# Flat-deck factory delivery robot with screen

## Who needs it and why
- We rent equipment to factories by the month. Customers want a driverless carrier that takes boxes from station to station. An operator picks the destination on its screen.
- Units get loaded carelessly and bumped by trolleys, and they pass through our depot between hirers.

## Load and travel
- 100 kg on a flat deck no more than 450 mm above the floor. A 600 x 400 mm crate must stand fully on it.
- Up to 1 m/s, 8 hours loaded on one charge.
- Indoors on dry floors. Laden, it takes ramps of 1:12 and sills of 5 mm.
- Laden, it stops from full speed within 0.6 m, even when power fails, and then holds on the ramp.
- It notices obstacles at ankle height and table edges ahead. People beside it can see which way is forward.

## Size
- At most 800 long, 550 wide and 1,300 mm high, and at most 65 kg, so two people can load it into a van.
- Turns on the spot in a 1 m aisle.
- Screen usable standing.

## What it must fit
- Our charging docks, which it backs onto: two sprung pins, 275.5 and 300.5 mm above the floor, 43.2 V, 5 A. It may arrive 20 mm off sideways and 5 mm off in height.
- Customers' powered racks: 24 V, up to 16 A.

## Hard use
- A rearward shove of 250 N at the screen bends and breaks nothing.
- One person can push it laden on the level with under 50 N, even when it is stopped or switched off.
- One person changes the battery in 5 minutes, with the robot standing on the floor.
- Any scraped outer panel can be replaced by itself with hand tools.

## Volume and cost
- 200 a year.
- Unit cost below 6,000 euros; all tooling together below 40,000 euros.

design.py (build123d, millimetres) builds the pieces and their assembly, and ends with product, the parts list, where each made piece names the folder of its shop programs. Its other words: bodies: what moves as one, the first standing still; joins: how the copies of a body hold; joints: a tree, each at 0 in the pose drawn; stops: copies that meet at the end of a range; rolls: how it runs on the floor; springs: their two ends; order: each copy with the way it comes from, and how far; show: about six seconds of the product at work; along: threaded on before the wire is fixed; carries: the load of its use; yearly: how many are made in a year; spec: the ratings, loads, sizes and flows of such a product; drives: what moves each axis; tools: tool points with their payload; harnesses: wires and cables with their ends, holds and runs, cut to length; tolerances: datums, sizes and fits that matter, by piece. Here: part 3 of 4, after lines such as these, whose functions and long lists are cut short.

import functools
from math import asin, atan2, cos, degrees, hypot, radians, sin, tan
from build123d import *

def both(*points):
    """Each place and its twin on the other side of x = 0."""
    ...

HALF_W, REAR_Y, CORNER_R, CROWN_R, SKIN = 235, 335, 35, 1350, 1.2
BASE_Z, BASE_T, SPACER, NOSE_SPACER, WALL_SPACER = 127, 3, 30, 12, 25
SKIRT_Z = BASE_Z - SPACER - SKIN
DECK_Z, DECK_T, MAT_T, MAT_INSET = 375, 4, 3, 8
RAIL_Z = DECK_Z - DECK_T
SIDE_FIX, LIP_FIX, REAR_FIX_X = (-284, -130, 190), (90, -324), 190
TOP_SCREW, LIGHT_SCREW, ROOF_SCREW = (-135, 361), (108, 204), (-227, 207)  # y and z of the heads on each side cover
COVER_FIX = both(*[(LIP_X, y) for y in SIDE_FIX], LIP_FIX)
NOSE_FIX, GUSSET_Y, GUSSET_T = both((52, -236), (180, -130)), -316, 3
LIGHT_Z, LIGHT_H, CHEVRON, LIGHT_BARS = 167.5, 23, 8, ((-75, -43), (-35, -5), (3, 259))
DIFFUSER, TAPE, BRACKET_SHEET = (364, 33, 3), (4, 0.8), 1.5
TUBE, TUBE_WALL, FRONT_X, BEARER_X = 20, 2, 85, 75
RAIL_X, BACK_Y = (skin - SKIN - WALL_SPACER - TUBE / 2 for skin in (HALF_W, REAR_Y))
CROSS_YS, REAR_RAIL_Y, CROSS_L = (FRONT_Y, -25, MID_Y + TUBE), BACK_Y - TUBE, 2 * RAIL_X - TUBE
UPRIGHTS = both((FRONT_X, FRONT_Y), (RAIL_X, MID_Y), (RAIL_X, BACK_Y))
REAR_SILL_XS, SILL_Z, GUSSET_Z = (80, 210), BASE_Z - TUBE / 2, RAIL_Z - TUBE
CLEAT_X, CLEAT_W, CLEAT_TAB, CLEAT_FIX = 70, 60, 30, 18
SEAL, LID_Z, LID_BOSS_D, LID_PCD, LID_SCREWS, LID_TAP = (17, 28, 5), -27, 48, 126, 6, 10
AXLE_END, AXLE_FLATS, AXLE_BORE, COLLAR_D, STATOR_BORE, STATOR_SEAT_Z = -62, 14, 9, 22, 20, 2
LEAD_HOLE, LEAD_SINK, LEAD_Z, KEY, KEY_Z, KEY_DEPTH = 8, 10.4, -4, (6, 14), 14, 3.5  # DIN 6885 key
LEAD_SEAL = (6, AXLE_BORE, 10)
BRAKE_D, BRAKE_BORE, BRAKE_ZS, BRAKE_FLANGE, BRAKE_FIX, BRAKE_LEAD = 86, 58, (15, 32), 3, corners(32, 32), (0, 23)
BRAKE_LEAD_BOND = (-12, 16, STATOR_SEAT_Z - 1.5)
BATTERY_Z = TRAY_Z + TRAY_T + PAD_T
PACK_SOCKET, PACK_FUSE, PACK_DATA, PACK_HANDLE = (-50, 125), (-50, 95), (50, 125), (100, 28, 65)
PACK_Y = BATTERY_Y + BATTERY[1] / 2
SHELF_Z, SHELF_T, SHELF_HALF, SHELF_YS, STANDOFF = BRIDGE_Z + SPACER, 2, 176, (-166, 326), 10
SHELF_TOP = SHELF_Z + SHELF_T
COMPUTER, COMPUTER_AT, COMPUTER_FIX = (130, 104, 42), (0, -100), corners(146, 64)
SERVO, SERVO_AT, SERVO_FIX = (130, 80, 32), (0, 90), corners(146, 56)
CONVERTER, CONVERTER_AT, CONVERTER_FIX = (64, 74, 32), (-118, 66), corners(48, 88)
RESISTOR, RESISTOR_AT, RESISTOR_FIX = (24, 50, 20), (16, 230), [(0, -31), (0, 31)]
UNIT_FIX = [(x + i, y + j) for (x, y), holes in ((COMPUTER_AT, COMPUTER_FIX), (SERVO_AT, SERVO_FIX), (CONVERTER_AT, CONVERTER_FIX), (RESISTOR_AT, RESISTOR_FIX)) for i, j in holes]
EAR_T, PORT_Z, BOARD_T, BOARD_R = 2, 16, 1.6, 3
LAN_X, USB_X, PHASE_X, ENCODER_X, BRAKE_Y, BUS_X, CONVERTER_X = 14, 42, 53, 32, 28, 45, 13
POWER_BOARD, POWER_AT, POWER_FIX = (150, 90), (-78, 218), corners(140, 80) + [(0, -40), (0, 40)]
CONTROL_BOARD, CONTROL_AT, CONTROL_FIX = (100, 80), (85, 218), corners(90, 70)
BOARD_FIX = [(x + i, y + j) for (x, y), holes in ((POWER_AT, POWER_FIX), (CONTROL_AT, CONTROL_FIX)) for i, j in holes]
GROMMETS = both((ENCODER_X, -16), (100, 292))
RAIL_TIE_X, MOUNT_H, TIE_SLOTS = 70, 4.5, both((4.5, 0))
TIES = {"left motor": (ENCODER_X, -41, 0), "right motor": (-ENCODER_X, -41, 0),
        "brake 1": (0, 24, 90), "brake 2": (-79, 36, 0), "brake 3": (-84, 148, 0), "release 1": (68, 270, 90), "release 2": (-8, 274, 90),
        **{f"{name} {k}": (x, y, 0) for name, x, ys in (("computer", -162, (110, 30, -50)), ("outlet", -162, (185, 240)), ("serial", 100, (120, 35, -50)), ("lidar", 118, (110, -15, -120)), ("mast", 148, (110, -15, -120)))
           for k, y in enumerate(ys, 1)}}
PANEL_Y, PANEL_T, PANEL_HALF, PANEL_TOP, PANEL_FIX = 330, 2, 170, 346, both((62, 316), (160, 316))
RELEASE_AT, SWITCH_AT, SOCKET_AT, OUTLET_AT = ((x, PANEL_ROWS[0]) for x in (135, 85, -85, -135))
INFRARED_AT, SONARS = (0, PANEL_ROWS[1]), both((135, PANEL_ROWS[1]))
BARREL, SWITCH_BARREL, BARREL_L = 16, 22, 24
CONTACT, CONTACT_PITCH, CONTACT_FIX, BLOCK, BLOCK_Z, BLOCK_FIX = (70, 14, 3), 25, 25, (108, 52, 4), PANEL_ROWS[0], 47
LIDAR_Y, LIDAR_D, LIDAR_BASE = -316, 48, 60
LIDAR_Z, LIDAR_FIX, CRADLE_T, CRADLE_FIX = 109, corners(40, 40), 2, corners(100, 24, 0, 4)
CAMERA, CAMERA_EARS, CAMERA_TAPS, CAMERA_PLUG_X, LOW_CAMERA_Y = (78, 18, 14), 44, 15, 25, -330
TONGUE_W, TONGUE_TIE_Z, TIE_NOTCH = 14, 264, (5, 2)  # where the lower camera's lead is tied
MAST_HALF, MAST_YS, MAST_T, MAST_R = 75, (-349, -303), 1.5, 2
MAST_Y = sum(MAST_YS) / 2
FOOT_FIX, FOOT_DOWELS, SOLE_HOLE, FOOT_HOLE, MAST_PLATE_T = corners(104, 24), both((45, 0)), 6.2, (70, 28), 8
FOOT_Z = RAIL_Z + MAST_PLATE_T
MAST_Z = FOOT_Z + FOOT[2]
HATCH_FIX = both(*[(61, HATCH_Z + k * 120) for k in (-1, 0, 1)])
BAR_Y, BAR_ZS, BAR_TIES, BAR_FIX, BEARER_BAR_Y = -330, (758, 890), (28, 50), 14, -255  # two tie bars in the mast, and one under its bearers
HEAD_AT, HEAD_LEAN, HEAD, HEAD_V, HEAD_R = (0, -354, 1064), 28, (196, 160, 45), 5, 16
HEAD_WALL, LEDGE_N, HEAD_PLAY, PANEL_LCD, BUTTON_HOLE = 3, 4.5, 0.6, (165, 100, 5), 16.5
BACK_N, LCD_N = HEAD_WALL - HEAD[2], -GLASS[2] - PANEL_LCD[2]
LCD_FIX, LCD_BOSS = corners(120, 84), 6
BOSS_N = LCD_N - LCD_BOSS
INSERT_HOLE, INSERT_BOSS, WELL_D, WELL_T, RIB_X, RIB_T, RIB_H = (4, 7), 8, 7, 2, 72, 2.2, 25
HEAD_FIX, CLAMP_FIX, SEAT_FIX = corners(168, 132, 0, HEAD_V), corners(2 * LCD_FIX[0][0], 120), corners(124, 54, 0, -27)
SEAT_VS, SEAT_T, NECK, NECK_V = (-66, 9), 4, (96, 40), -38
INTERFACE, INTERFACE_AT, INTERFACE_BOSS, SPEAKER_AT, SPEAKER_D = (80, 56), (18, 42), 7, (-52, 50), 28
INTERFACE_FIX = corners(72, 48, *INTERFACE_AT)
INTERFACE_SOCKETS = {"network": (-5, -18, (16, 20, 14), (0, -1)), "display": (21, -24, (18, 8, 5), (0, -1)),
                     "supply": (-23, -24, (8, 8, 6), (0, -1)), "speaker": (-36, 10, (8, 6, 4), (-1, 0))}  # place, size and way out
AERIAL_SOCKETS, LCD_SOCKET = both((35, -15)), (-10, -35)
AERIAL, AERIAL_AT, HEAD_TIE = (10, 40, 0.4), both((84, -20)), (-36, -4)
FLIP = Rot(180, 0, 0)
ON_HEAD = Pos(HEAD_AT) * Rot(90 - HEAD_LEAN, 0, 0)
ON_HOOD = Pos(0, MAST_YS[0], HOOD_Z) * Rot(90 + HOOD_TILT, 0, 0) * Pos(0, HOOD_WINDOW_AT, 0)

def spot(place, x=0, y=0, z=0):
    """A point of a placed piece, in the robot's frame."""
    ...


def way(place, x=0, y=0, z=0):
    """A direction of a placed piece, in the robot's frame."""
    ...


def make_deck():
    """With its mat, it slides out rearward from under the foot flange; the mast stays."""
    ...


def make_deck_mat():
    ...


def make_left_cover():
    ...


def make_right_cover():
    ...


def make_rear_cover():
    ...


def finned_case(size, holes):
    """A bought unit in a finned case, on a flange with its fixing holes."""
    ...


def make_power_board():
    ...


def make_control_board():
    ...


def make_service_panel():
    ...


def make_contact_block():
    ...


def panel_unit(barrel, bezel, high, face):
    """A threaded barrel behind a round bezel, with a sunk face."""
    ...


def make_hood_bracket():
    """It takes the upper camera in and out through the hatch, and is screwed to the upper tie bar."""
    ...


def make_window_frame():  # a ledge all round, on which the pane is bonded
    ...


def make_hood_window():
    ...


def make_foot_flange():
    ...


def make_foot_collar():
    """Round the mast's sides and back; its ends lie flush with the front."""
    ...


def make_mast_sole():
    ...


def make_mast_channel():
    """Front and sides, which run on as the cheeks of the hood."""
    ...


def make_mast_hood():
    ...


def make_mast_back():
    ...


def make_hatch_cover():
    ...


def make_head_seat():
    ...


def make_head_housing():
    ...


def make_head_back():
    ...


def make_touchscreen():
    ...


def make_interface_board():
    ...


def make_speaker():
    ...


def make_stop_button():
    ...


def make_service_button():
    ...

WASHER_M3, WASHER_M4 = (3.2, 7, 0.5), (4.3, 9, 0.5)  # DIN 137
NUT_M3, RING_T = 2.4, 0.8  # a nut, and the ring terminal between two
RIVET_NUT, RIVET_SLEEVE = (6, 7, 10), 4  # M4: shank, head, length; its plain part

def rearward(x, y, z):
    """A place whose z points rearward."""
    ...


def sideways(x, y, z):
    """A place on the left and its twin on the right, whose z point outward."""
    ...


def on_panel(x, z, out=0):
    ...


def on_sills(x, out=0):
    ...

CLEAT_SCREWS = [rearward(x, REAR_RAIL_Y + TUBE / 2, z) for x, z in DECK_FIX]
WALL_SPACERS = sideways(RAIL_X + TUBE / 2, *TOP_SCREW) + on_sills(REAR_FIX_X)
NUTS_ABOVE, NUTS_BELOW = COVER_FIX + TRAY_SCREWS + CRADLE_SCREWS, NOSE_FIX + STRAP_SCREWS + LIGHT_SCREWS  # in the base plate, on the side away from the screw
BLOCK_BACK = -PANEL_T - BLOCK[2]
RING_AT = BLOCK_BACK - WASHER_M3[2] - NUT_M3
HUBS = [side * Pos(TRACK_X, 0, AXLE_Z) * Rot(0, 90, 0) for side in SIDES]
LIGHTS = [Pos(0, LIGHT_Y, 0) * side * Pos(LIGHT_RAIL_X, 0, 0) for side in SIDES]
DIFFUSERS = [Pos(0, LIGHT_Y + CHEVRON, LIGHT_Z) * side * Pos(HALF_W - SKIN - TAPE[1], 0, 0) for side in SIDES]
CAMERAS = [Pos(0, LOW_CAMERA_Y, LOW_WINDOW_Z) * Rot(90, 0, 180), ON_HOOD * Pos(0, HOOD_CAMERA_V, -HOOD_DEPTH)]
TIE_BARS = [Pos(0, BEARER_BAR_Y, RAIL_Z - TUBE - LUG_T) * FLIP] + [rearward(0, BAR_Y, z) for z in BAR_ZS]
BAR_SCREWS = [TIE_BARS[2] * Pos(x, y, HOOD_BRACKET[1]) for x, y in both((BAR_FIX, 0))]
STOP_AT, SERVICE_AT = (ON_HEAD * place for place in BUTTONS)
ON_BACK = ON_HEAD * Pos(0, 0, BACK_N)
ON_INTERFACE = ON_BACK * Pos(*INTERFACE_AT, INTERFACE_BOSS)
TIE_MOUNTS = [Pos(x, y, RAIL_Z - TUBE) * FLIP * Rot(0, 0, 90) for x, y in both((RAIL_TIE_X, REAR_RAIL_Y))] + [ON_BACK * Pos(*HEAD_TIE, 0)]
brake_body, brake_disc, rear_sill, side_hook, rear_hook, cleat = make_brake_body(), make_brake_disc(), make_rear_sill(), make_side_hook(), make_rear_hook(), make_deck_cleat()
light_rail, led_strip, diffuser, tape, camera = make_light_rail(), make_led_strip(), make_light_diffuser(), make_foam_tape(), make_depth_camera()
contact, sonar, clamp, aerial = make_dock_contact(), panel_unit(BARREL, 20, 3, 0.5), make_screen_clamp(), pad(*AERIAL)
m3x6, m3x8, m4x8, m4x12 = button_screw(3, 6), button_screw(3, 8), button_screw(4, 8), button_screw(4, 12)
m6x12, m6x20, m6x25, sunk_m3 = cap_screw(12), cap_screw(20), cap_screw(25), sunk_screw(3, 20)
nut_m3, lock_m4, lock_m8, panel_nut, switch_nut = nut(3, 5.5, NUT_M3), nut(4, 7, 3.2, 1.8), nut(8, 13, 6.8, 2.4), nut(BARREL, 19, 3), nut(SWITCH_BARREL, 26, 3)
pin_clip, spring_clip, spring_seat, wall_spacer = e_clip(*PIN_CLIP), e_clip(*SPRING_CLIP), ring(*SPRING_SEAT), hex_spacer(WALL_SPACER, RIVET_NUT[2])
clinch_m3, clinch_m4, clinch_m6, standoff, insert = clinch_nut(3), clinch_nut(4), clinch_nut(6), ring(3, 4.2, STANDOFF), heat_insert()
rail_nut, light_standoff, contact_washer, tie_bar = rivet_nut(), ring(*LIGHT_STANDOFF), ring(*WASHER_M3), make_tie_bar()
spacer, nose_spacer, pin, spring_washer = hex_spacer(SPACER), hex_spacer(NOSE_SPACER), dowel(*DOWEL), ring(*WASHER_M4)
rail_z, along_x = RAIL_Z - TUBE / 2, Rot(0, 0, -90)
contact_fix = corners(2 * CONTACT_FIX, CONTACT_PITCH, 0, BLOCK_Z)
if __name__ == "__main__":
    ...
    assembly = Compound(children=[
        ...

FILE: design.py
        Pos(*RESISTOR_AT, SHELF_TOP) * finned_case(RESISTOR, RESISTOR_FIX),  # Braking resistor-1
        *[Pos(x, y, SHELF_TOP + EAR_T) * m4x8 for x, y in UNIT_FIX],  # Unit screw
        Pos(*POWER_AT, SHELF_Z + STANDOFF) * make_power_board(),  # Power board-1
        Pos(*CONTROL_AT, SHELF_Z + STANDOFF) * make_control_board(),  # Control board-1
        *[Pos(x, y, SHELF_Z + STANDOFF + BOARD_T) * m3x6 for x, y in BOARD_FIX],  # Board screw
        Location() * make_service_panel(),  # Service panel-1
        *[Pos(x, y, SHELF_TOP + PANEL_T) * m4x8 for x, y in PANEL_FIX],  # Panel screw
        on_panel(0, BLOCK_Z) * make_contact_block(),  # Contact block-1
        *[on_panel(x, z) * m4x12 for x, z in both((BLOCK_FIX, BLOCK_Z))],  # Block screw
        *[on_panel(x, z, BLOCK_BACK) * FLIP * lock_m4 for x, z in both((BLOCK_FIX, BLOCK_Z))],  # Block nut
        *[on_panel(0, BLOCK_Z + side * CONTACT_PITCH / 2, REAR_Y - PANEL_Y) * contact for side in (-1, 1)],  # Dock contact
        *[on_panel(x, z, REAR_Y - PANEL_Y) * sunk_m3 for x, z in contact_fix],  # Contact screw
        *[on_panel(x, z, BLOCK_BACK) * FLIP * contact_washer for x, z in contact_fix],  # Contact washer
        *[on_panel(x, z, BLOCK_BACK - WASHER_M3[2]) * FLIP * nut_m3 for x, z in contact_fix],  # Contact nut
        *[on_panel(x, z, RING_AT - RING_T) * FLIP * nut_m3 for x, z in contact_fix[1::2]],  # Terminal nut
        on_panel(*SWITCH_AT) * panel_unit(SWITCH_BARREL, 26, 4, 0.5),  # Power switch-1
        on_panel(*OUTLET_AT) * panel_unit(SWITCH_BARREL, 26, 5, 12),  # Payload socket-1
        on_panel(*RELEASE_AT) * panel_unit(SWITCH_BARREL, 26, 4, 2),  # Brake release button-1
        *[on_panel(*at, -PANEL_T) * FLIP * switch_nut for at in (SWITCH_AT, OUTLET_AT, RELEASE_AT)],  # Switch nut
        on_panel(*SOCKET_AT) * panel_unit(BARREL, 19, 5, 9),  # Charging socket-1
        on_panel(*INFRARED_AT) * panel_unit(BARREL, 19, 3, 1),  # Infrared receiver-1
        *[on_panel(*at) * sonar for at in SONARS],  # Ultrasonic sensor
        *[on_panel(*at, -PANEL_T) * FLIP * panel_nut for at in (SOCKET_AT, INFRARED_AT, *SONARS)],  # Panel nut
        Pos(0, 0, DECK_Z) * make_deck(),  # Deck-1
        *[rearward(x, y, rail_z) * cleat for x, y in both((CLEAT_X, REAR_RAIL_Y + TUBE / 2))],  # Deck cleat
        *[place * Pos(0, 0, DECK_T) * m4x12 for place in CLEAT_SCREWS],  # Deck screw
        *[Pos(x, y, GUSSET_Z + GUSSET_T) * m4x8 for x, y in both((RAIL_X, GUSSET_Y))],  # Gusset screw
        Pos(0, 0, DECK_Z) * make_deck_mat(),  # Deck mat-1
        Pos(0, MAST_Y, FOOT_Z) * make_foot_flange(),  # Foot flange-1
        Pos(0, MAST_Y, MAST_Z) * make_foot_collar(),  # Foot collar-1
        *[Pos(x, MAST_Y + y, RAIL_Z) * FLIP * m6x20 for x, y in FOOT_FIX],  # Foot bolt
        Location() * make_mast_channel(),  # Mast channel-1
        Location() * make_mast_hood(),  # Mast hood-1
        Location() * make_mast_back(),  # Mast back-1
        *[rearward(x, MAST_YS[1] - MAST_T, z) * FLIP * clinch_m3 for x, z in HATCH_FIX],  # Hatch nut
        Location() * make_hatch_cover(),  # Hatch cover-1
        *[rearward(x, MAST_YS[1] + SKIN, z) * m3x6 for x, z in HATCH_FIX],  # Hatch screw
        *[place * tie_bar for place in TIE_BARS],  # Tie bar
        Pos(0, MAST_Y, MAST_Z) * make_mast_sole(),  # Mast sole-1
        Location() * make_hood_bracket(),  # Hood bracket-1
        *[place * m4x8 for place in BAR_SCREWS],  # Bar screw
        ON_HOOD * Pos(0, 0, -MAST_T) * make_window_frame(),  # Window frame-1
        ON_HOOD * make_hood_window(),  # Hood window-1
        ON_HEAD * Pos(0, 0, -HEAD[2]) * make_head_seat(),  # Head seat-1
        ON_BACK * make_head_back(),  # Head back-1
        *[ON_BACK * Pos(x, y, 0) * spring_washer for x, y in SEAT_FIX],  # Spring washer
        *[ON_BACK * Pos(x, y, WASHER_M4[2]) * m4x8 for x, y in SEAT_FIX],  # Seat screw
        *[ON_BACK * Pos(x, y, INTERFACE_BOSS) * insert for x, y in INTERFACE_FIX],  # Back insert
        ON_INTERFACE * make_interface_board(),  # Interface board-1
        *[ON_BACK * Pos(x, y, INTERFACE_BOSS + BOARD_T) * m3x6 for x, y in INTERFACE_FIX],  # Interface screw
        ON_BACK * Pos(*SPEAKER_AT, 0) * make_speaker(),  # Speaker-1
        *[ON_BACK * Pos(x, y, 0) * aerial for x, y in AERIAL_AT],  # Antenna
        ON_HEAD * make_head_housing(),  # Head housing-1

        *[ON_HEAD * Pos(x, y, BOSS_N) * FLIP * insert for x, y in HEAD_FIX],  # Housing insert
        *[ON_HEAD * Pos(x, y, BOSS_N - WELL_T) * FLIP * m3x8 for x, y in HEAD_FIX],  # Head screw
        ON_HEAD * make_touchscreen(),  # Touchscreen-1
        *[ON_HEAD * Pos(x, 0, BOSS_N) * clamp for x, _ in CLAMP_FIX[:2]],  # Screen clamp
        *[ON_HEAD * Pos(x, y, BOSS_N - BRACKET_SHEET) * FLIP * m3x6 for x, y in LCD_FIX],  # Clamp screw
        STOP_AT * make_stop_button(),  # Emergency stop button-1
        SERVICE_AT * make_service_button(),  # Service button-1
        *[place * Pos(0, 0, -HEAD_WALL) * FLIP * panel_nut for place in (STOP_AT, SERVICE_AT)],  # Button nut
        *[Pos(x, y, BASE_Z) * FLIP * spacer for x, y in COVER_FIX],  # Cover spacer
        *[place * wall_spacer for place in WALL_SPACERS],  # Wall spacer
        Location() * make_left_cover(),  # Left cover-1
        Location() * make_right_cover(),  # Right cover-1
        Location() * make_rear_cover(),  # Rear cover-1
        *[place * diffuser for place in DIFFUSERS],  # Light diffuser
        *[place * Rot(0, 90, 0) * Pos(edge * (DIFFUSER[1] - TAPE[0]) / 2, 0) * tape for place in DIFFUSERS for edge in (1, -1)],  # Foam tape
        *[Pos(x, y, SKIRT_Z) * FLIP * m4x8 for x, y in COVER_FIX],  # Cover screw
        *[place * m4x8 for at in (TOP_SCREW, LIGHT_SCREW, ROOF_SCREW) for place in sideways(HALF_W, *at)],  # Wall screw
        *[place * m4x8 for place in on_sills(REAR_FIX_X, WALL_SPACER + SKIN)],  # Wall screw
    ])


# ---------------------------------------------------------------- product

def copies(name, count, first=1):
    return [f"{name}-{k}" for k in range(first, first + count)]


def of_side(name, n, count=1):
    """The copies on drive module n."""
    return copies(name, count, (n - 1) * count + 1)


def made(name, material, finish, **more):
    return {name: {"folder": name.lower().replace(" ", "_"), "material": material, "finish": finish, **more}}


def bought(name, what, finish, grams, **more):
    return {name: {"bought": what, "finish": finish, "grams": grams, **more}}


def standard(what, *names):
    return {name: {"bought": what} for name in names}


def thread(male, d, pitch, z0, z1, x=0, y=0):
    return {"male": male, "d": d, "pitch": pitch, "from": [x, y, z0], "to": [x, y, z1]}


def put(names, source=None, travel=30, **more):
    names = [names] if isinstance(names, str) else names
    return {"put": names, **({"from": source, "travel": travel} if source else {}), **more}


def group(name, *steps):
    return {"group": name, "steps": list(steps)}


def joined(how, names, to):
    return [[name, to, how] for name in ([names] if isinstance(names, str) else names)]


UP, DOWN, FRONT, REAR, LEFT, RIGHT = [0, 0, 1], [0, 0, -1], [0, -1, 0], [0, 1, 0], [1, 0, 0], [-1, 0, 0]
FACE, NAPEWARD, CROWNWARD, HOODWARD = way(ON_HEAD, z=1), way(ON_HEAD, z=-1), way(STOP_AT, z=1), way(ON_HOOD, z=1)
DRIVE_SIDES = ((1, "left", LEFT, RIGHT), (2, "right", RIGHT, LEFT))  # number, name, outward, inward
CASTER_NAMES = ("front left", "front right", "rear left", "rear right")
S235, S355, DC01, ALU, ALU_SHEET = "mild steel S235", "structural steel S355", "steel DC01", "aluminium 6061-T6", "aluminium 5052-H32"
SEAT_BAND = [-0.02, 0.005]  # 35 H7, from the 35.02 that is drawn
WHITE, BLACK, ANODISED = "white paint", "black paint", "black anodised"
CASTER = "swivel castor 100 x 28, polyurethane tread, double ball race, sealed wheel bearings, 80 kg"
MOTOR = "frameless outer-rotor brushless motor 116 x 30, stator on a keyed spider, 27 slots, 30 poles, 36 V 150 W, 5 N m rated, 15 N m peak"
ENCODER = "magnetic ring encoder 60 x 48, 4096 counts with index and UVW commutation, 5 V"
BRAKE = "spring-applied brake 86 x 17, 8 N m, for a square hub of 44, 36 V, 4 W to hold it off"


def spacer_threads(length, stud=6):
    return [thread(True, 4, 0.7, 0, -stud), thread(False, 4, 0.7, length, length - 9)]


def barrel_thread(d=BARREL):
    return [thread(True, d, 1, 0, -BARREL_L)]


def drive_module_steps(n, side, out, inward):
    """One motor is built on its axle, clamped to its carrier and clipped on its posts; the closed module goes up onto its dowels."""
    inner, outer, bushes = of_side("Bearing inner ring", n, 2), of_side("Bearing outer ring", n, 2), of_side("Guide bush", n, 4)
    return [
        group(f"{side} rim", put(f"Hub shell-{n}"), put(f"Tyre-{n}", out, 60), put([inner[1], outer[1]], inward, 70), put(f"Motor rotor-{n}", inward, 50)),  # the tyre goes on in its mould
        group(f"{side} end cover", put(f"Hub cover-{n}"), put(f"Shaft seal-{n}", out), put([inner[0], outer[0]], out), put(f"Encoder ring-{n}", out)),
        group(f"{side} motor", put(f"Hub axle-{n}"), put(f"Lead seal-{n}", inward), put(f"Stator key-{n}", DOWN), put(f"Motor stator-{n}", out, 60),
              put([f"Brake body-{n}", f"Brake disc-{n}"], out), put(of_side("Brake screw", n, 4), out), put(f"Encoder head-{n}", inward, 70),
              put(f"Wave washer-{n}", inward, 60), put(f"@{side} rim", out, 70), put(f"@{side} end cover", inward, 60), put(of_side("Hub screw", n, LID_SCREWS), inward)),
        group(f"{side} carrier", put(f"Wheel carrier-{n}"), put(bushes[::2], DOWN), put(bushes[1::2], UP), put(f"Bump pad-{n}", UP), put(f"@{side} motor", out, 50),
              put(f"Axle cap-{n}", DOWN), put(of_side("Cap screw", n, 4), DOWN, 40)),
        group(f"{side} module", put(f"Suspension bracket-{n}"), put(of_side("Guide post", n, 2), UP), put(of_side("Lower clip", n, 2), out), put(of_side("Drop buffer", n, 2), UP, 200),
              put(f"@{side} carrier", UP, 240), put(of_side("Suspension spring", n, 2), UP, 130), put(of_side("Seat washer", n, 2), UP), put(of_side("Upper clip", n, 2), out)),
        put(f"Suspension bracket-{n + 2}", path=[[0, 0, 10], [130 * out[0], 0, 0]]), put(of_side("Bracket bolt", n + 2, 2), UP),
        put(f"@{side} module", DOWN, 150), put(of_side("Bracket bolt", n, 2), DOWN), put(of_side("Post nut", n, 2), UP, 20)]


LINK_NETS = ("+12V", "+12V", "GND", "GND", "STOP_A", "DRIVE_A", "MID_SENSE", "STOP_B", "DRIVE_B", "MOTOR_SENSE", "BAT_SENSE", "LIGHT_R", "HOLD", "KEY_SENSE", "DOCK_SENSE", "PLUGGED")
MAST_NETS = ("+12V_MAST", "+12V_MAST", "+12V_MAST", "GND", "STOP_A", "GND", "STOP_B", "BUTTON")  # no return of the stop button lies beside a feed
MAST_ENDS = (("supply.1", "red"), ("stop.1", "orange"), ("stop.3", "brown"), ("supply.2", "black"),
             ("stop.2", "yellow"), ("button.1", "grey"), ("stop.4", "violet"), ("button.2", "white"))  # where each of these ends; the stop button's contacts are 1-2 and 3-4
LIFT_NETS = ("LIFT1", "GND", "LIFT2", "GND")
CAN_NETS, STOP_NETS = ("GND", "CAN_L", "CAN_H"), ("STOP_A", "STOP_B")
SENSOR_NETS = ("SONAR_L", "SONAR_R", "INFRARED")
COLOURS = ("red", "black", "orange", "brown", "yellow", "green", "blue", "violet", "grey", "white")
CAN_COLOURS = ("black", "green", "yellow", "orange", "blue")
SOCKET_Z, BARREL_END = SHELF_TOP + PORT_Z, PANEL_Y - BARREL_L


def harness(name, after, ends, runs, **more):
    return {"name": name, "after": after, "ends": ends, "runs": runs, **more}


def end(on, by, at, out, row=LEFT, **more):
    return {"on": on, "by": by, "at": at, "out": out, "row": row, **more}


def local_end(on, by, place, at, out, row, **more):
    return end(on, by, spot(place, *at), way(place, *out), way(place, *row), **more)


def power(ref):
    return {"board": "Power board-1", "ref": ref}


def control(ref):
    return {"board": "Control board-1", "ref": ref}


def computer_front(by, x):
    return end("Computer-1", by, [x, COMPUTER_AT[1] - COMPUTER[1] / 2, SOCKET_Z], FRONT, keyed="by label")


def computer_side(by, out):
    return end("Computer-1", by, [out[0] * COMPUTER[0] / 2, COMPUTER_AT[1], SOCKET_Z], out, REAR)


def servo(by, x, out, **more):
    return end("Servo drive-1", by, [x, SERVO_AT[1] + out[1] * SERVO[1] / 2, SOCKET_Z], out, **more)


def converter(by, x):
    return end("Converter-1", by, [CONVERTER_AT[0] + x, CONVERTER_AT[1] + CONVERTER[1] / 2, SOCKET_Z], REAR)


def pack(by, at):
    return end("Battery-1", by, [at[0], PACK_Y, BATTERY_Z + at[1]], REAR, after="Battery screw-1")


def behind_panel(on, by, at, **more):
    return end(on, by, [at[0], BARREL_END, at[1]], FRONT, **more)


def camera_plug(n):
    return local_end(f"Depth camera-{n}", "USB-C", CAMERAS[n - 1], (CAMERA_PLUG_X, -CAMERA[1] / 2, CAMERA[2] / 2), (0, -1, 0), (1, 0, 0))


def interface(by, name):
    x, y, (w, d, h), (i, j) = INTERFACE_SOCKETS[name]
    return local_end("Interface board-1", by, ON_INTERFACE, (x + i * w / 2, y + j * d / 2, BOARD_T + h / 2), (i, j, 0), (-j, i, 0))


def shelf_ties(route, z):
    return {name: {"tie": "Equipment shelf-1", "at": [x, y, SHELF_TOP + z], "along": LEFT if turn else REAR} for name, (x, y, turn) in TIES.items() if name.startswith(route)}


def mount_tie(n, d):
    return {"tie": f"Tie mount-{n}", "at": spot(TIE_MOUNTS[n - 1], z=MOUNT_H + d / 2), "along": way(TIE_MOUNTS[n - 1], y=1)}


def bar_tie(n, x, d):
    return {"tie": f"Tie bar-{n}", "at": spot(TIE_BARS[n - 1], x, 0, d / 2), "along": way(TIE_BARS[n - 1], y=1)}


def upright_tie(n, side, z, d):
    x, y = UPRIGHTS[n - 1]
    return {"tie": f"Upright-{n}", "at": [x + side[0] * (TUBE + d) / 2, y + side[1] * (TUBE + d) / 2, z], "along": UP}


def covered(cover, *via):
    return {"via": list(via), "cover": cover}


def pair(net, plus, minus, to, size, amps):
    return [[net, plus, f"{to}.1", f"{size} red", amps], ["GND", minus, f"{to}.2", f"{size} black", amps]]


def in_head(x, v, n):
    return spot(ON_HEAD, x, v, n)


def motor_harness(n, side, out, inward):
    """Phases, brake wires and the screened encoder cable leave through the hollow axle. A rubber insert grips them at its mouth, and silicone fills the gaps between them."""
    hub, s, later = HUBS[n - 1], out[0], {"after": "Shelf screw-1", "fitted_in_place": True, "keyed": "by length"}
    tie = {name: {**hold, "after": "Shelf screw-1"} for name, hold in shelf_ties(f"{side} motor", -6).items()}
    brake_ties = {name: {**hold, "after": "Shelf screw-1"} for name, hold in list(shelf_ties("brake", (4, 1.5)[n - 1]).items())[n - 1:]}  # both brake leads pass the drive on the right
    to_board = ([52, [22, 26, 262], "brake 1", 92, [-66, 20, 257], "brake 2", 119, "brake 3", 72, [-94, 166, 280]], [72, [-48, 20, 262], [-72, 14, 256], "brake 2", 119, "brake 3", 68, [-86, 166, 278]])[n - 1]
    signals = [(k, f"ENCODER{n}_{net}") for k, net in enumerate(("5V", "0V", "A", "B", "Z", "HU", "HV", "HW"), 1)]
    return harness(
        f"{side.title()} motor", f"Encoder head-{n}",
        {"winding": local_end(f"Motor stator-{n}", "solder", hub, (-26, 0, LEAD_Z), (1, 0, 0), (0, 1, 0), pitch=3),
         "head": local_end(f"Encoder head-{n}", "solder", hub, (23, 0, LEAD_Z), (-1, 0, 0), (0, 1, 0), pitch=1.5),
         "coil": local_end(f"Brake body-{n}", "lead", hub, (*BRAKE_LEAD, BRAKE_ZS[0]), (0, 0, -1), (1, 0, 0)),
         "bore": {"by": "strip", "body": f"{side} carrier", "at": spot(hub, z=-17), "along": inward},
         "phases": servo("MR30", s * PHASE_X, FRONT, **later), "encoder": servo("JST PH 9", s * ENCODER_X, FRONT, **later),  # the screen ends on its pin 9
         "brake": {**power(f"J{10 + n}"), **later, "keyed": "by label"}},
        [covered("sleeve", "winding", 35, spot(hub, -8, 0, LEAD_Z), "bore"), covered("sleeve", "head", 32, spot(hub, 8, 0, LEAD_Z), "bore"),
         covered("sleeve", "coil", 28, spot(hub, *BRAKE_LEAD, 1), "spider", 42, spot(hub, -17, 6, -2), spot(hub, -8, 2, LEAD_Z), "bore"), ["bore", 40, "mouth"],
         covered("braid", "mouth", 265, [s * 98, -6, 95], [s * 80, -28, 130], [s * 55, -85, 195], *tie), covered("braid", *tie, 61, [*GROMMETS[n - 1], SHELF_TOP], "fork"),
         ["fork", 38, "phases"], ["fork", 36, "encoder"], covered("sleeve", "fork", *to_board, "brake")],
        holds={"mouth": {"by": f"Lead seal-{n}", "at": spot(hub, z=AXLE_END + LEAD_SEAL[2] / 2), "along": inward},
               "spider": {"by": "glue", "on": f"Motor stator-{n}", "at": spot(hub, *BRAKE_LEAD_BOND), "along": way(hub, -0.6, -0.8)},  # neutral silicone keeps the brake's lead off the encoder ring
               **tie, **brake_ties, "fork": {"at": [s * ENCODER_X, 12, SOCKET_Z], "along": REAR}},
        wires=[[f"{phase}{n}", f"winding.{k}", f"phases.{k}", f"AWG18 PTFE {colour}", 6] for k, (phase, colour) in enumerate(zip("UVW", ("yellow", "green", "blue")), 1)]
        + pair(f"BRAKE{n}", "brake.1", "brake.2", "coil", "AWG26 PTFE", 0.45)
        + [[net, f"head.{k}", f"bore.{k}", f"AWG30 PTFE {COLOURS[k - 1]}", 0.05] for k, net in signals],
        cables=[{"kind": "8x0.05 screened robot cable", "d": 4.2, "from": "bore", "to": "encoder", "cores": [[net, str(k), str(k), COLOURS[k - 1], 0.05] for k, net in signals]}])


def light_harness(n, side, out, inward):
    s = out[0]
    return harness(f"{side.title()} light", "Shelf screw-1", {"board": (control, power)[n - 1]("J7"), "strip": end(f"LED strip-{n}", "lead", spot(LIGHTS[n - 1], z=LIGHT_Z), inward, UP)},
                   [["board", 145, [s * 155, 215, 295], [s * 195, 160, 295], "upper", 80, [s * 186, 152, 235], "lower", 90, [s * 190, 105, 175], "strip"]],
                   holds={"upper": upright_tie(n + 2, REAR, 270, 3), "lower": upright_tie(n + 2, inward, 205, 3)},
                   wires=[["+12V", "board.1", "strip.1", "AWG22 red", 0.2], [f"LIGHT_{side[0].upper()}", "board.2", "strip.2", "AWG22 black", 0.2]])


def aerial_harness(n, s, length):
    (x, v), socket = AERIAL_AT[n - 1], AERIAL_SOCKETS[n - 1]
    return harness(f"Antenna {n}", "Interface screw-1",
                   {"antenna": local_end(f"Antenna-{n}", "lead", ON_BACK, (x, v + AERIAL[1] / 2 - 2, 1), (0, 1, 0), (1, 0, 0)),
                    "radio": local_end("Interface board-1", "U.FL", ON_INTERFACE, (*socket, BOARD_T + 1), (0, 0, 1), (0, 1, 0), exit=[s, 0, 0])},
                   [["antenna", length, in_head(x, 18, -28), in_head(s * RIB_X, 26, BACK_N + RIB_H + 4), in_head(s * (RIB_X - 7), 27, -24), "radio"]], cables=[{"kind": "coax", "d": 1.1, "from": "antenna", "to": "radio"}])


# Rails
#   PACK 38.4 V, 30 A: battery and its fuse, by 6 mm2 to power board J1. VBAT: the same behind the main switch Q1, which the power button only signals.
#     The button springs back: a press starts Q1, the controller keeps it on by HOLD, and a second press asks the controller to shut down.
#     The controller turns Q1 off at 33.6 V: about 10 Wh stay for the brake release. Q1 drops out by itself at 31.4 V, before the pack's own protection does at 30 V, and starts from 34.8 V.
#   RELEASE 38.4 V, 2 A: F6, straight from PACK, by the brake release button to both brakes (0.85 A).
#   VMOTOR 38.4 V, 15 A (21 A peak): F1 and the stop switches Q2 and Q3 in series, by AWG14 to the servo drive.
#   VAUX 38.4 V, 15 A: F2, by AWG14 to the converter; its 24 V, 16 A go by AWG12 to the payload socket. VPC 38.4 V, 3 A: F3, to the computer.
#   VCHARGE and VDOCK 43.2 V, 5 A: charging socket and dock contacts, by AWG16 through a diode each and F5, 7.5 A, to PACK, whether the robot is on or off.
#     The charger's plug bridges PLUGGED to GND, and the robot then stands still.
#   +12V, 1.8 A: U1 of the power board, to control board, head, lidar and lights.
#   +3V3, 0.5 A: U2 of the control board, to its chips and the rear sensors. 5 V: from the drive to the encoders, from USB to the cameras.
# Drivers and inputs
#   Each motor with its encoder: one channel of the servo drive, by the motor's harness. There is no fan.
#     The drive stops electrically, into the pack or from 46 V into the braking resistor. Its quick stop is set to 1.5 m/s2: the empty robot's rear casters lift from 2.3.
#     Down a ramp the controller holds the speed to 0.6 m/s, by the control board's tilt sensor and the computer's map.
#   Each brake: power board J11 or J12, through one diode from the drive's brake output and through another from RELEASE.
#     Without either, the springs close the brakes: 194 N, against 130 N laden on 1:12. The drive lifts them at full voltage for 0.3 s and then holds them at 19 V.
#     While the button on the rear panel is held, they are off: with the stop button down, the robot switched off or F1 blown, and on the adapter if the pack is dead.
#     The diodes keep the drive dead meanwhile. The laden robot then rolls at about 30 N on the deck's edge.
#   Stop button, by the mast harness: each of its two contacts goes to the drive's quick stop, to the controller, and to one stop switch, which opens a second later.
#   Lidar and head: Ethernet of the computer. Cameras: its USB. Sonars and dock receiver: control board J6. The pack's charge, current and temperature: CAN, J9.
HARNESSES = [
    *[motor_harness(*side) for side in DRIVE_SIDES],
    harness("Drive supply", "Board screw-1", {"board": power("J2"), "drive": servo("XT60", -BUS_X, REAR)}, [["board", 95, [-57, 172, 312], [-48, 158, 285], "drive"]],
            wires=[["GND", "board.1", "drive.1", "AWG14 silicone black", 15], ["VMOTOR", "board.2", "drive.2", "AWG14 silicone red", 15]]),
    harness("Chopper", "Board screw-1", {"resistor": end("Braking resistor-1", "lead", [RESISTOR_AT[0], RESISTOR_AT[1] - RESISTOR[1] / 2, SHELF_TOP + 10], FRONT),
                                         "drive": servo("pluggable 5.08 2", RESISTOR_AT[0], REAR)},
            [["resistor", 70, "drive"]], wires=[[f"CHOPPER_{pole}", f"resistor.{k}", f"drive.{k}", "AWG18 silicone white", 5.6] for k, pole in enumerate("PN", 1)]),
    harness("Brake outputs", "Board screw-1", {"drive": end("Servo drive-1", "Micro-Fit 2x2", [-SERVO[0] / 2, SERVO_AT[1] + BRAKE_Y, SOCKET_Z], RIGHT, REAR), "board": power("J10")},
            [["drive", 102, [-80, 135, 278], [-79, 172, 296], "board"]],
            wires=[[net, f"drive.{k}", f"board.{k}", f"AWG24 {COLOURS[k - 1]}", 0.45] for k, net in enumerate(LIFT_NETS, 1)]),
    harness("Converter supply", "Board screw-1", {"board": power("J3"), "converter": converter("Mega-Fit 2", CONVERTER_X)},
            [["board", 105, [-120, 167, 310], [-107, 138, 280], "converter"]], wires=pair("VAUX", "board.1", "board.2", "converter", "AWG14 silicone", 11)),
    harness("Computer supply", "Board screw-1", {"board": power("J4"), "computer": computer_side("pluggable 5.08 2", RIGHT)},
            [["board", 115, [-150, 178, 295], "computer 1", 83, "computer 2", 83, "computer 3", 125, [-140, -95, 265], "computer"]],
            holds=shelf_ties("computer", 2), wires=pair("VPC", "board.1", "board.2", "computer", "AWG20", 0.7)),
    harness("Board link", "Board screw-1", {"power": power("J6"), "control": control("J1")}, [["power", 100, [16, 206, 305], "control"]],
            wires=[[net, f"power.{k}", f"control.{k}", f"AWG24 {colour}", 0.6 if k < 5 else 0.2] for k, (net, colour) in enumerate(zip(LINK_NETS, ("red", "red", "black", "black") + 2 * COLOURS[2:]), 1)]),
    harness("Drive bus", "Board screw-1", {"board": control("J5"), "drive": servo("JST PH 5", BUS_X, REAR)}, [covered("twisted", "board", 75, [58, 170, 288], "drive")],
            wires=[[net, f"board.{k}", f"drive.{k}", f"AWG26 {colour}", 0.05] for k, (net, colour) in enumerate(zip(CAN_NETS + STOP_NETS, CAN_COLOURS), 1)]),
    harness("Serial link", "Board screw-1", {"board": control("J4"), "computer": computer_side("pluggable 3.81 3", LEFT)},
            [covered("twisted", "board", 90, [98, 170, 286], "serial 1", 88, "serial 2", 88, "serial 3", 70, [97, -88, 265], "computer")], holds=shelf_ties("serial", 2),
            wires=[[net, f"board.{k}", f"computer.{k}", f"AWG24 {colour}", 0.02] for k, (net, colour) in enumerate((("RS232_RX", "white"), ("RS232_TX", "blue"), ("GND", "black")), 1)]),
    *[light_harness(*side) for side in DRIVE_SIDES],
    harness("Lidar supply", "Shelf screw-1", {"board": control("J3"), "lidar": end("Lidar-1", "lead", [LAN_X, LIDAR_Y + LIDAR_BASE / 2, LIDAR_Z + 11], REAR)},
            [covered("sleeve", "board", 100, [115, 168, 288], "lidar 1", 128, "lidar 2", 108, "lidar 3", 160, [115, -185, 260], [92, -203, 235], "tie", 175, [60, -215, 165], [20, -240, 165], [LAN_X, -255, 135], "lidar")],
            holds={**shelf_ties("lidar", 2), "tie": upright_tie(1, FRONT, 190, 4)}, wires=pair("+12V_LIDAR", "board.1", "board.2", "lidar", "AWG24", 0.25)),
    harness("Lidar data", "Shelf screw-1", {"lidar": end("Lidar-1", "lead", [-LAN_X, LIDAR_Y + LIDAR_BASE / 2, LIDAR_Z + 11], REAR), "computer": computer_front("RJ45", -LAN_X)},
            [["lidar", 230, [-LAN_X, -254, 150], [-LAN_X, -250, 245], "computer"]], cables=[{"kind": "Cat6", "d": 4.5, "from": "lidar", "to": "computer"}]),
    harness("Lower camera", "Shelf screw-1", {"camera": camera_plug(1), "computer": computer_front("USB-A", -USB_X)}, [["camera", 27, "tongue", 190, [-26, -312, 296], [-34, -250, 290], "computer"]],
            holds={"tongue": {"tie": "Camera bracket-1", "at": [-CAMERA_PLUG_X, LOW_CAMERA_Y - 2.5, TONGUE_TIE_Z], "along": UP}},
            cables=[{"kind": "USB cable", "d": 4, "from": "camera", "to": "computer", "amps": 0.4}]),
    harness("Battery", "Shelf screw-1", {"pack": {**pack("XT90", PACK_SOCKET), "fitted_in_place": True}, "board": {**power("J1"), "keyed": "by gender"}},
            [["pack", 280, [-70, 316, 212], [*GROMMETS[3], 240], [-100, 305, 268], "board"]],
            wires=[["PACK", "pack.2", "board.2", "6 mm2 silicone red", 30], ["GND", "pack.1", "board.1", "6 mm2 silicone black", 30]]),
    harness("Battery bus", "Shelf screw-1", {"pack": pack("Micro-Fit 2x2", PACK_DATA), "board": control("J9")},
            [covered("twisted", "pack", 195, [75, 302, 214], [*GROMMETS[2], 240], [*GROMMETS[2], 270], [82, 266, 298], "board")],
            wires=[[net, f"pack.{k}", f"board.{k}", f"AWG26 {colour}", 0.05] for k, (net, colour) in enumerate(zip(CAN_NETS, CAN_COLOURS), 1)]),
    harness("Power button", "Panel screw-1", {"switch": behind_panel("Power switch-1", "JST XA 2", SWITCH_AT), "board": power("J8")}, [covered("twisted", "switch", 150, [60, 280, 305], [5, 260, 305], "board")],
            wires=[[net, f"switch.{k}", f"board.{k}", f"AWG24 {colour}", 0.01] for k, (net, colour) in enumerate((("KEY_FEED", "orange"), ("KEY", "white")), 1)]),
    harness("Brake release", "Panel screw-1", {"button": behind_panel("Brake release button-1", "lead", RELEASE_AT), "board": power("J9")},
            [covered("sleeve", "button", 95, [122, 274, 268], "release 1", 78, "release 2", 135, [-28, 272, 285], [-22, 250, 312], [-58, 222, 300], "board")], holds=shelf_ties("release", 2),
            wires=[["RELEASE_FEED", "board.1", "button.1", "AWG24 red", 0.85], ["RELEASE", "board.4", "button.2", "AWG24 yellow", 0.85]]),
    harness("Payload outlet", "Panel screw-1", {"converter": converter("XT60", -CONVERTER_X), "socket": behind_panel("Payload socket-1", "solder", OUTLET_AT, pitch=8)},
            [["converter", 85, [-150, 145, 262], "outlet 1", 57, "outlet 2", 85, [-148, 280, 278], "socket"]], holds=shelf_ties("outlet", 4),
            wires=[["+24V", "converter.2", "socket.2", "AWG12 silicone red", 16], ["GND", "converter.1", "socket.1", "AWG12 silicone black", 16]]),
    harness("Charging", "Panel screw-1",
            {"board": power("J5"), "socket": behind_panel("Charging socket-1", "solder", SOCKET_AT, pitch=4),
             **{pole: end(f"Contact screw-{n}", "ring M3", spot(on_panel(-CONTACT_FIX, BLOCK_Z + side * CONTACT_PITCH / 2, RING_AT)), RIGHT, FRONT)
                for pole, n, side in (("minus", 2, -1), ("plus", 4, 1))}},
            [["minus", 65, [-54, 305, 278], "fork"], ["plus", 53, [-54, 306, 302], "fork"], ["socket", 51, [-72, 290, 295], "fork"], covered("braid", "fork", 43, "board")],
            holds={"fork": {"at": [-50, 280, 306], "along": FRONT}},
            wires=[["VDOCK", "board.1", "plus.1", "AWG16 silicone orange", 5], ["GND", "board.2", "minus.1", "AWG16 silicone black", 5],
                   *pair("VCHARGE", "board.3", "board.4", "socket", "AWG16 silicone", 5), ["PLUGGED", "board.5", "socket.3", "AWG22 white", 0.01]]),
    harness("Rear sensors", "Panel screw-1",
            {"board": {**control("J6"), "fitted_in_place": True}, "left": behind_panel("Ultrasonic sensor-1", "lead", SONARS[0]), "right": behind_panel("Ultrasonic sensor-2", "lead", SONARS[1]),
             "dock": behind_panel("Infrared receiver-1", "lead", INFRARED_AT)},
            [["right", 85, "far", 105, "fork"], ["dock", 50, "fork"], ["fork", 45, "near", 75, [104, 266, 330], "drop"], ["left", 80, [120, 268, 330], "drop"], ["drop", 36, "board"]],
            holds={"far": mount_tie(2, 2.2), "near": mount_tie(1, 3.2), "fork": {"at": [30, REAR_RAIL_Y, 343], "along": LEFT}, "drop": {"at": [107, 254, 305], "along": DOWN}},
            wires=[[net, f"board.{3 * n + k}", f"{sensor}.{k}", f"AWG26 {COLOURS[k - 1]}", 0.02]
                   for n, (sensor, signal) in enumerate(zip(("left", "right", "dock"), SENSOR_NETS)) for k, net in enumerate(("+3V3", "GND", signal), 1)]),
    aerial_harness(1, 1, 80), aerial_harness(2, -1, 115),
    harness("Speaker", "Interface screw-1", {"speaker": local_end("Speaker-1", "lead", ON_BACK * Pos(*SPEAKER_AT, 0), (0, -8, 5), (0, -1, 0), (1, 0, 0)), "board": interface("PicoBlade 2", "speaker")},
            [["speaker", 45, "board"]], wires=[["AUDIO_P", "speaker.1", "board.1", "AWG28 red", 0.5], ["AUDIO_N", "speaker.2", "board.2", "AWG28 black", 0.5]]),
    harness("Mast", "Seat screw-1",
            {"board": control("J2"), "lan": computer_front("RJ45", LAN_X), "usb": computer_front("USB-A", USB_X), "camera": camera_plug(2),
             "net": interface("RJ45", "network"), "supply": interface("JST XH 2", "supply"),
             "stop": local_end("Emergency stop button-1", "JST XA 4", STOP_AT, (0, 0, -BARREL_L), (0, 0, -1), (1, 0, 0)),
             "button": local_end("Service button-1", "JST XA 2", SERVICE_AT, (0, 0, -BARREL_L), (0, 0, -1), (1, 0, 0))},
            [covered("braid", "board", 135, [138, 185, 298], "mast 1", 128, "mast 2", 108, "mast 3", 115, [115, -172, 270], "post", 110, [86, -203, 334], "bearer"), ["lan", 135, [35, -220, 308], "bearer"], ["usb", 120, [48, -215, 303], "bearer"],
             covered("conduit 13", "bearer", 526, [36, -312, 332], [5, MAST_Y, 375], [0, MAST_Y, 600], "fork"),
             ["fork", 138, "lead", 53, "camera"], covered("braid", "fork", 146, "upper"),
             ["upper", 185, in_head(-28, NECK_V - 10, -44), "net"], covered("braid", "upper", 165, in_head(-38, NECK_V, -44), "neck"),
             ["neck", 70, in_head(-26, 12, -28), in_head(-14, -4, -32), "supply"], ["neck", 95, in_head(-56, 15, -22), "stop"], ["neck", 145, in_head(-20, 15, -14), in_head(35, 15, -14), "button"]],
            holds={**shelf_ties("mast", 3.2), "post": upright_tie(1, LEFT, 305, 6), "bearer": bar_tie(1, BAR_TIES[1], 18),
                   "fork": bar_tie(2, 0, 18), "lead": bar_tie(3, BAR_TIES[0], 4), "upper": bar_tie(3, -BAR_TIES[1], 8), "neck": mount_tie(3, 6)},
            wires=[[net, f"board.{k}", to, f"AWG22 {colour}", 0.7 if to.startswith("supply") else 0.12] for k, (net, (to, colour)) in enumerate(zip(MAST_NETS, MAST_ENDS), 1)],
            cables=[{"kind": "Cat6", "d": 4.5, "from": "lan", "to": "net"}, {"kind": "USB cable", "d": 4, "from": "usb", "to": "camera", "amps": 0.4}]),
    harness("Display", "Seat screw-1", {"board": interface("DF13 2x10", "display"), "screen": local_end("Touchscreen-1", "DF13 2x10", ON_HEAD, (LCD_SOCKET[0] + 4, LCD_SOCKET[1], LCD_N - 3), (1, 0, 0), (0, 1, 0))},
            [["board", 130, in_head(58, -25, -28), in_head(35, -52, -20), "screen"]], cables=[{"kind": "LVDS cable", "d": 3.5, "from": "board", "to": "screen", "amps": 0.6}]),
]

product = {
    "name": "Flat-deck factory delivery robot with screen",
    "yearly": 200,
    "pieces": {
        **made("Base plate", S235, BLACK), **made("Sill", S355, BLACK), **made("Upright", S355, BLACK), **made("Long rail", S355, BLACK),
        **made("Cross rail", S355, BLACK), **made("Mast bearer", S355, BLACK), **made("Mast plate", S235, BLACK), **made("Shelf lug", S235, BLACK),
        **made("Stub sill", S355, BLACK), **made("Axle beam", S355, BLACK), **made("Suspension bracket", S235, BLACK),
        **made("Rear sill", S355, BLACK), **made("Rear rail", S355, BLACK), **made("Side hook", S235, BLACK), **made("Rear hook", S235, BLACK),
        **made("Guide post", "hardened shaft steel", "blackened steel"),
        **made("Wheel carrier", ALU, ANODISED), **made("Axle cap", ALU, ANODISED),
        **made("Suspension spring", "spring steel", "blackened steel"),
        **made("Drop buffer", "rubber NBR", "black rubber"), **made("Bump pad", "rubber NBR", "black rubber"),
        **made("Hub axle", "steel C45", "blackened steel"),
        **made("Hub shell", ALU, ANODISED), **made("Hub cover", ALU, ANODISED), **made("Tyre", "rubber NR", "black rubber"),
        **made("Battery tray", DC01, BLACK), **made("Battery strap", S235, "zinc steel"), **made("Battery stop", S235, "zinc steel"),
        **made("Battery pad", "felt", "grey felt"), **made("Strap pad", "felt", "grey felt"), **made("Stop pad", "felt", "grey felt"),
        **made("Light rail", DC01, WHITE), **made("Light diffuser", "acrylic", "#8eeaff plastic"),
        **made("Front cover", DC01, WHITE), **made("Nose cover", DC01, WHITE), **made("Slot floor", DC01, WHITE), **made("Slot roof", DC01, WHITE),
        **made("Slot liner", DC01, WHITE), **made("Nose lip", DC01, WHITE), **made("Cover gusset", S235, WHITE), **made("Roof tab", S235, WHITE), **made("Nose tab", S235, WHITE), **made("Camera bracket", DC01, WHITE),
        **made("Left cover", DC01, WHITE), **made("Right cover", DC01, WHITE), **made("Rear cover", DC01, WHITE),
        **made("Lower window", "acrylic", "black plastic"), **made("Hood window", "acrylic", "black plastic"),  # a grade that passes infrared
        **made("Lidar cradle", DC01, BLACK), **made("Equipment shelf", ALU_SHEET, "aluminium"),
        **made("Power board", "FR4", "green plastic"), **made("Control board", "FR4", "green plastic"),
        **made("Service panel", DC01, BLACK), **made("Contact block", "PA12", "black plastic"), **made("Dock contact", "copper", "nickel"),
        **made("Deck", ALU_SHEET, WHITE), **made("Deck cleat", ALU_SHEET, WHITE), **made("Deck mat", "rubber NBR", "black rubber"),
        **made("Foot flange", S235, WHITE), **made("Foot collar", DC01, WHITE), **made("Mast sole", S235, WHITE),
        **made("Mast channel", DC01, WHITE), **made("Mast hood", DC01, WHITE), **made("Mast back", DC01, WHITE), **made("Head seat", S235, WHITE),
        **made("Window frame", DC01, WHITE), **made("Tie bar", S235, WHITE), **made("Hatch cover", DC01, WHITE), **made("Hood bracket", DC01, BLACK),
        **made("Head back", "ABS", "white plastic"), **made("Head housing", "ABS", "white plastic"), **made("Screen clamp", ALU_SHEET, "aluminium"),
        **bought("Caster plate", CASTER, BLACK, 220, material="steel"), **bought("Caster fork", CASTER, BLACK, 280, material="steel"),
        **bought("Caster wheel", CASTER, "black plastic", 250),
        **bought("Guide bush", "sintered bronze plain bush 12 x 16 x 16, ISO 2795", "bronze", 10, material="sintered bronze"),
        **bought("Stator key", "parallel key DIN 6885 A 6 x 6 x 14", "steel", 4, material="steel"),
        **bought("Motor stator", MOTOR, "copper", 950, threads=[thread(False, 4, 0.7, BRAKE_ZS[0], BRAKE_ZS[0] - 11, x, y) for x, y in BRAKE_FIX]), **bought("Motor rotor", MOTOR, "steel", 440),
        **bought("Brake body", BRAKE, "zinc steel", 370), **bought("Brake disc", BRAKE, "dark grey plastic", 25),
        **bought("Encoder head", ENCODER, "green plastic", 4), **bought("Encoder ring", ENCODER, "dark grey plastic", 25),
        **bought("Wave washer", "bearing preload wave washer 17.5 x 22, free height 1.5", "steel", 0.3, material="spring steel"),
        **bought("Shaft seal", "radial shaft seal 17 x 28 x 5", "black rubber", 4, material="rubber NBR"),
        **bought("Lead seal", "cable gland sealing insert 6 x 9 x 10", "black rubber", 1, material="rubber NBR"),
        **bought("Battery", "LiFePO4 battery pack 38.4 V 25 Ah with BMS protection, thermistor, CAN charge gauge, fuse holder and handle", "#27508f plastic", 9000),
        **bought("Main fuse", "blade fuse 30 A 58 V", "green plastic", 2),
        **bought("LED strip", "blue LED strip 12 V 2.5 W, 360 long, self-adhesive", "#8eeaff plastic", 10),
        **bought("Foam tape", "double-sided acrylic foam tape 4 x 0.8", "grey plastic", 1, material="foam"),
        **bought("Depth camera", "depth camera 79 x 63 degrees, USB 5 V 2 W", "black plastic", 45, threads=[thread(False, 3, 0.5, 0, 6, x, y) for x, y in both((CAMERA_TAPS, 0))]),
        **bought("Lidar", "2D lidar 905 nm, 270 degrees, 25 m, Ethernet, 12 V 3 W", "black plastic", 190, threads=[thread(False, 3, 0.5, 0, 6, x, y) for x, y in LIDAR_FIX]),
        **bought("Computer", "fanless industrial computer, 12 to 48 V, 25 W", "dark grey paint", 750),
        **bought("Servo drive", "two-channel servo drive 24 to 48 V, 15 A a channel, 30 A peak, CANopen, with quick-stop input, two high-side PWM brake outputs with holding voltage reduction, and chopper", ANODISED, 420),
        **bought("Braking resistor", "aluminium-cased braking resistor 8.2 ohm 50 W, with leads", "aluminium", 60),
        **bought("Converter", "sealed DC-DC converter 30 to 60 V in by Mega-Fit, 24 V 16 A out by XT60, current limited", "aluminium", 300),
        **bought("Grommet", "open rubber grommet 20 x 25 for 2 mm sheet", "black rubber", 3, material="rubber EPDM"),
        **bought("Tie mount", "self-adhesive tie mount 19 x 19", "white plastic", 1, material="PA6"),
        **bought("Power switch", "momentary push-button switch 22 mm, 48 V DC 1 A", "steel", 40, threads=barrel_thread(SWITCH_BARREL)),
        **bought("Brake release button", "momentary push button 22 mm with a sunk face, one NO contact, with leads, 48 V DC 2 A", "#f2c200 plastic", 30, threads=barrel_thread(SWITCH_BARREL)),
        **bought("Payload socket", "M22 panel socket, 2 female contacts, 60 V 25 A", "nickel", 30, threads=barrel_thread(SWITCH_BARREL)),
        **bought("Switch nut", "panel nut M22 x 1", "nickel", 5, threads=[thread(False, SWITCH_BARREL, 1, 0, 3)]),
        **bought("Charging socket", "M16 panel socket, 3 female contacts, 125 V 10 A", "nickel", 15, threads=barrel_thread()),

        **bought("Infrared receiver", "infrared dock receiver 38 kHz, M16 barrel, 3.3 V", "black plastic", 8, threads=barrel_thread()),
        **bought("Ultrasonic sensor", "ultrasonic range sensor 40 kHz, M16 barrel, 3.3 V", "black plastic", 12, threads=barrel_thread()),
        **bought("Panel nut", "panel nut M16 x 1", "nickel", 3, threads=[thread(False, BARREL, 1, 0, 3)]),
        **bought("Button nut", "panel nut M16 x 1", "nickel", 3, threads=[thread(False, BARREL, 1, 0, 3)]),
        **bought("Emergency stop button", "latching emergency stop switch 16 mm, two NC contacts (1-2 and 3-4), plug-in, 30 V 3 A", "#d3141e plastic", 25, threads=barrel_thread()),
        **bought("Service button", "push button 16 mm, one NO contact, plug-in, 30 V 1 A", "#86dc4e plastic", 15, threads=barrel_thread()),
        **bought("Touchscreen", "7 inch touch display module 1024 x 600 with cover glass, 3 W", "#262626 plastic", 210, threads=[thread(False, 3, 0.5, BOSS_N, LCD_N, x, y) for x, y in LCD_FIX]),
        **bought("Interface board", "Android single-board computer with Wi-Fi, 12 V 5 W", "green plastic", 50),
        **bought("Speaker", "loudspeaker 28 mm, 8 ohm 2 W", "black plastic", 8),
        **bought("Antenna", "self-adhesive Wi-Fi antenna 40 x 10 with U.FL lead", "black plastic", 1),
        **bought("Cover spacer", "hexagon spacer M4 x 30, male and female", "zinc steel", 9, material="steel", threads=spacer_threads(SPACER)),
        **bought("Shelf spacer", "hexagon spacer M4 x 30, male and female", "zinc steel", 9, material="steel", threads=spacer_threads(SPACER)),
        **bought("Nose spacer", "hexagon spacer M4 x 12, male and female", "zinc steel", 4, material="steel", threads=spacer_threads(NOSE_SPACER)),
        **bought("Wall spacer", "hexagon spacer M4 x 25, male and female, long stud", "zinc steel", 8, material="steel", threads=spacer_threads(WALL_SPACER, RIVET_NUT[2])),
        **bought("Rivet nut", "blind rivet nut M4, small countersunk head, grip 0.5 to 2.5", "zinc steel", 1, material="steel", threads=[thread(False, 4, 0.7, -RIVET_SLEEVE, -RIVET_NUT[2])]),
        **standard("BEARING 6003", "Bearing inner ring", "Bearing outer ring"),  # 2RS, greased for life
        **standard("ISO4762 M6x12", "Caster screw", "Bracket bolt"), **standard("ISO4762 M6x20", "Foot bolt"), **standard("ISO4762 M6x25", "Cap screw"),
        **standard("ISO7380 M4x12", "Hub screw", "Brake screw", "Block screw", "Deck screw", "Battery screw"), **standard("ISO7380 M3x8", "Head screw"),
        **standard("ISO7380 M4x8", "Tray screw", "Strap screw", "Rail screw", "Nose screw", "Cradle screw", "Shelf screw", "Unit screw", "Panel screw", "Gusset screw", "Seat screw", "Cover screw", "Bar screw", "Tab screw"),
        **standard("ISO7380 M3x6", "Camera screw", "Hood screw", "Lidar screw", "Board screw", "Interface screw", "Clamp screw"), "Hatch screw": {"bought": "ISO7380 M3x6", "finish": WHITE},
        "Wall screw": {"bought": "ISO7380 M4x8", "finish": WHITE}, **standard("ISO10642 M3x20", "Contact screw"), **standard("DIN137 M4", "Spring washer"), **standard("DIN137 M3", "Contact washer"),
        **standard("ISO10511 M4", "Block nut"), **standard("ISO7040 M8", "Post nut"), **standard("ISO4032 M3", "Contact nut", "Terminal nut"),
        **standard("CLINCH M6", "Caster nut", "Bracket nut"), **standard("CLINCH M4", "Base nut", "Shelf nut", "Roof nut", "Tab nut"), **standard("CLINCH M3", "Hatch nut"),
        **standard("STANDOFF M3x10", "Standoff"), **standard("STANDOFF M4x12", "Rail standoff"),
        **standard("DIN6799 6", "Lower clip"), **standard("DIN6799 9", "Upper clip"), **standard("ISO7089 M12", "Seat washer"),
        **standard("INSERT M3x6", "Back insert", "Housing insert"), **standard("ISO2338 6x16", "Bracket dowel", "Mast dowel"),
    },
    "bodies": {
        "chassis": [],
        **{f"{side} carrier": [f"{name}-{n}" for name in ("Wheel carrier", "Bump pad", "Axle cap", "Hub axle", "Lead seal", "Stator key", "Motor stator", "Encoder head", "Brake body", "Wave washer")]
           + of_side("Guide bush", n, 4) + of_side("Brake screw", n, 4) + of_side("Cap screw", n, 4) + of_side("Bearing inner ring", n, 2) for n, side, *_ in DRIVE_SIDES},
        **{f"{side} wheel": [f"{name}-{n}" for name in ("Hub shell", "Motor rotor", "Tyre", "Hub cover", "Encoder ring", "Brake disc", "Shaft seal")]
           + of_side("Hub screw", n, LID_SCREWS) + of_side("Bearing outer ring", n, 2) for n, side, *_ in DRIVE_SIDES},
        **{f"{name} fork": [f"Caster fork-{n}"] for n, name in enumerate(CASTER_NAMES, 1)},
        **{f"{name} caster wheel": [f"Caster wheel-{n}"] for n, name in enumerate(CASTER_NAMES, 1)},
    },
    "joins": [
        # frame: MIG fillets
        *joined("weld", copies("Rear sill", 2) + copies("Stub sill", 2) + copies("Upright", 6) + ["Sill-1", "Axle beam-1"], "Base plate-1"),
        *[join for n in (1, 2) for join in joined(
            "weld", copies("Cross rail", 3) + of_side("Side hook", n, 3) + ["Rear rail-1", f"Upright-{n + 2}", f"Upright-{n + 4}", f"Shelf lug-{n + 6}"], f"Long rail-{n}")],
        *joined("weld", copies("Rear hook", 2), "Rear rail-1"),
        *joined("weld", copies("Upright", 2) + copies("Mast bearer", 2), "Cross rail-1"),
        *joined("weld", copies("Mast bearer", 2), "Mast plate-1"), *joined("weld", copies("Mast bearer", 2), "Tie bar-1"),
        *[[f"Shelf lug-{n}", f"Upright-{n}", "weld"] for n in range(1, 7)],
        # front, deck, foot and mast: TIG stitches, ground flush where they show
        *joined("weld", "Slot liner-1", "Slot floor-1"), *joined("weld", ["Nose lip-1", *copies("Nose tab", 2)], "Nose cover-1"), *joined("weld", copies("Deck cleat", 2), "Deck-1"),
        *joined("weld", ["Slot liner-1", "Camera bracket-1"], "Slot roof-1"),
        *joined("weld", copies("Cover gusset", 2) + copies("Roof tab", 2), "Front cover-1"),
        *joined("weld", "Foot collar-1", "Foot flange-1"), *joined("weld", "Window frame-1", "Mast hood-1"), *joined("weld", "Mast sole-1", "Mast back-1"),
        *joined("weld", ["Mast hood-1", "Mast back-1", "Mast sole-1", "Head seat-1", *copies("Tie bar", 2, 2)], "Mast channel-1"),
        *joined("press", copies("Caster nut", 16) + copies("Bracket nut", 8) + copies("Bracket dowel", 4) + copies("Base nut", len(NUTS_ABOVE + NUTS_BELOW)), "Base plate-1"),
        *[[f"Tab nut-{k}", tab, "press"] for k, tab in enumerate(copies("Roof tab", 2) + copies("Nose tab", 2), 1)],
        *joined("press", copies("Roof nut", 2), "Slot roof-1"), *joined("press", copies("Hatch nut", len(HATCH_FIX)), "Mast back-1"),
        *[[f"Rivet nut-{k}", rail, "crimp"] for k, rail in enumerate(copies("Long rail", 2) + copies("Rear sill", 2) * 2 + ["Rear rail-1"] * 4, 1)],  # upset by a pull mandrel
        *joined("press", copies("Shelf nut", len(UNIT_FIX + PANEL_FIX)) + copies("Standoff", len(BOARD_FIX)), "Equipment shelf-1"),
        *joined("press", copies("Mast dowel", 2), "Mast plate-1"), *[[f"Rail standoff-{n}", f"Light rail-{n}", "press"] for n in (1, 2)],
        *joined("press", "Main fuse-1", "Battery-1"),  # its blades are pushed into spring clips
        *joined("press", copies("Back insert", 4), "Head back-1"), *joined("press", copies("Housing insert", 4), "Head housing-1"),  # knurled, and melted in with a hot tip
        *[join for n in (1, 2) for join in (
            *joined("press", of_side("Guide bush", n, 4), f"Wheel carrier-{n}"), *joined("glue", f"Bump pad-{n}", f"Wheel carrier-{n}"),
            *joined("glue", of_side("Drop buffer", n, 2), f"Suspension bracket-{n}"),
            *joined("press", [f"Motor stator-{n}", f"Lead seal-{n}"], f"Hub axle-{n}"),
            *joined("press", f"Shaft seal-{n}", f"Hub cover-{n}"),
            *joined("glue", [f"Motor rotor-{n}", f"Bearing outer ring-{2 * n}"], f"Hub shell-{n}"), *joined("overmould", f"Tyre-{n}", f"Hub shell-{n}"),
            *joined("glue", [f"Encoder ring-{n}", f"Bearing outer ring-{2 * n - 1}"], f"Hub cover-{n}"), *joined("glue", f"Encoder head-{n}", f"Motor stator-{n}"))],
        # pressure-sensitive adhesive
        *[[f"{name}-{n}", f"{to}-{n}", "glue"] for n in (1, 2) for name, to in (("Strap pad", "Battery strap"), ("LED strip", "Light rail"))],
        *joined("glue", "Battery pad-1", "Battery tray-1"), *joined("glue", "Stop pad-1", "Battery stop-1"), *joined("glue", "Deck mat-1", "Deck-1"),
        *[join for n, side, *_ in DRIVE_SIDES for face in (f"Light diffuser-{n}", f"{side.title()} cover-1") for join in joined("glue", of_side("Foam tape", n, 2), face)],
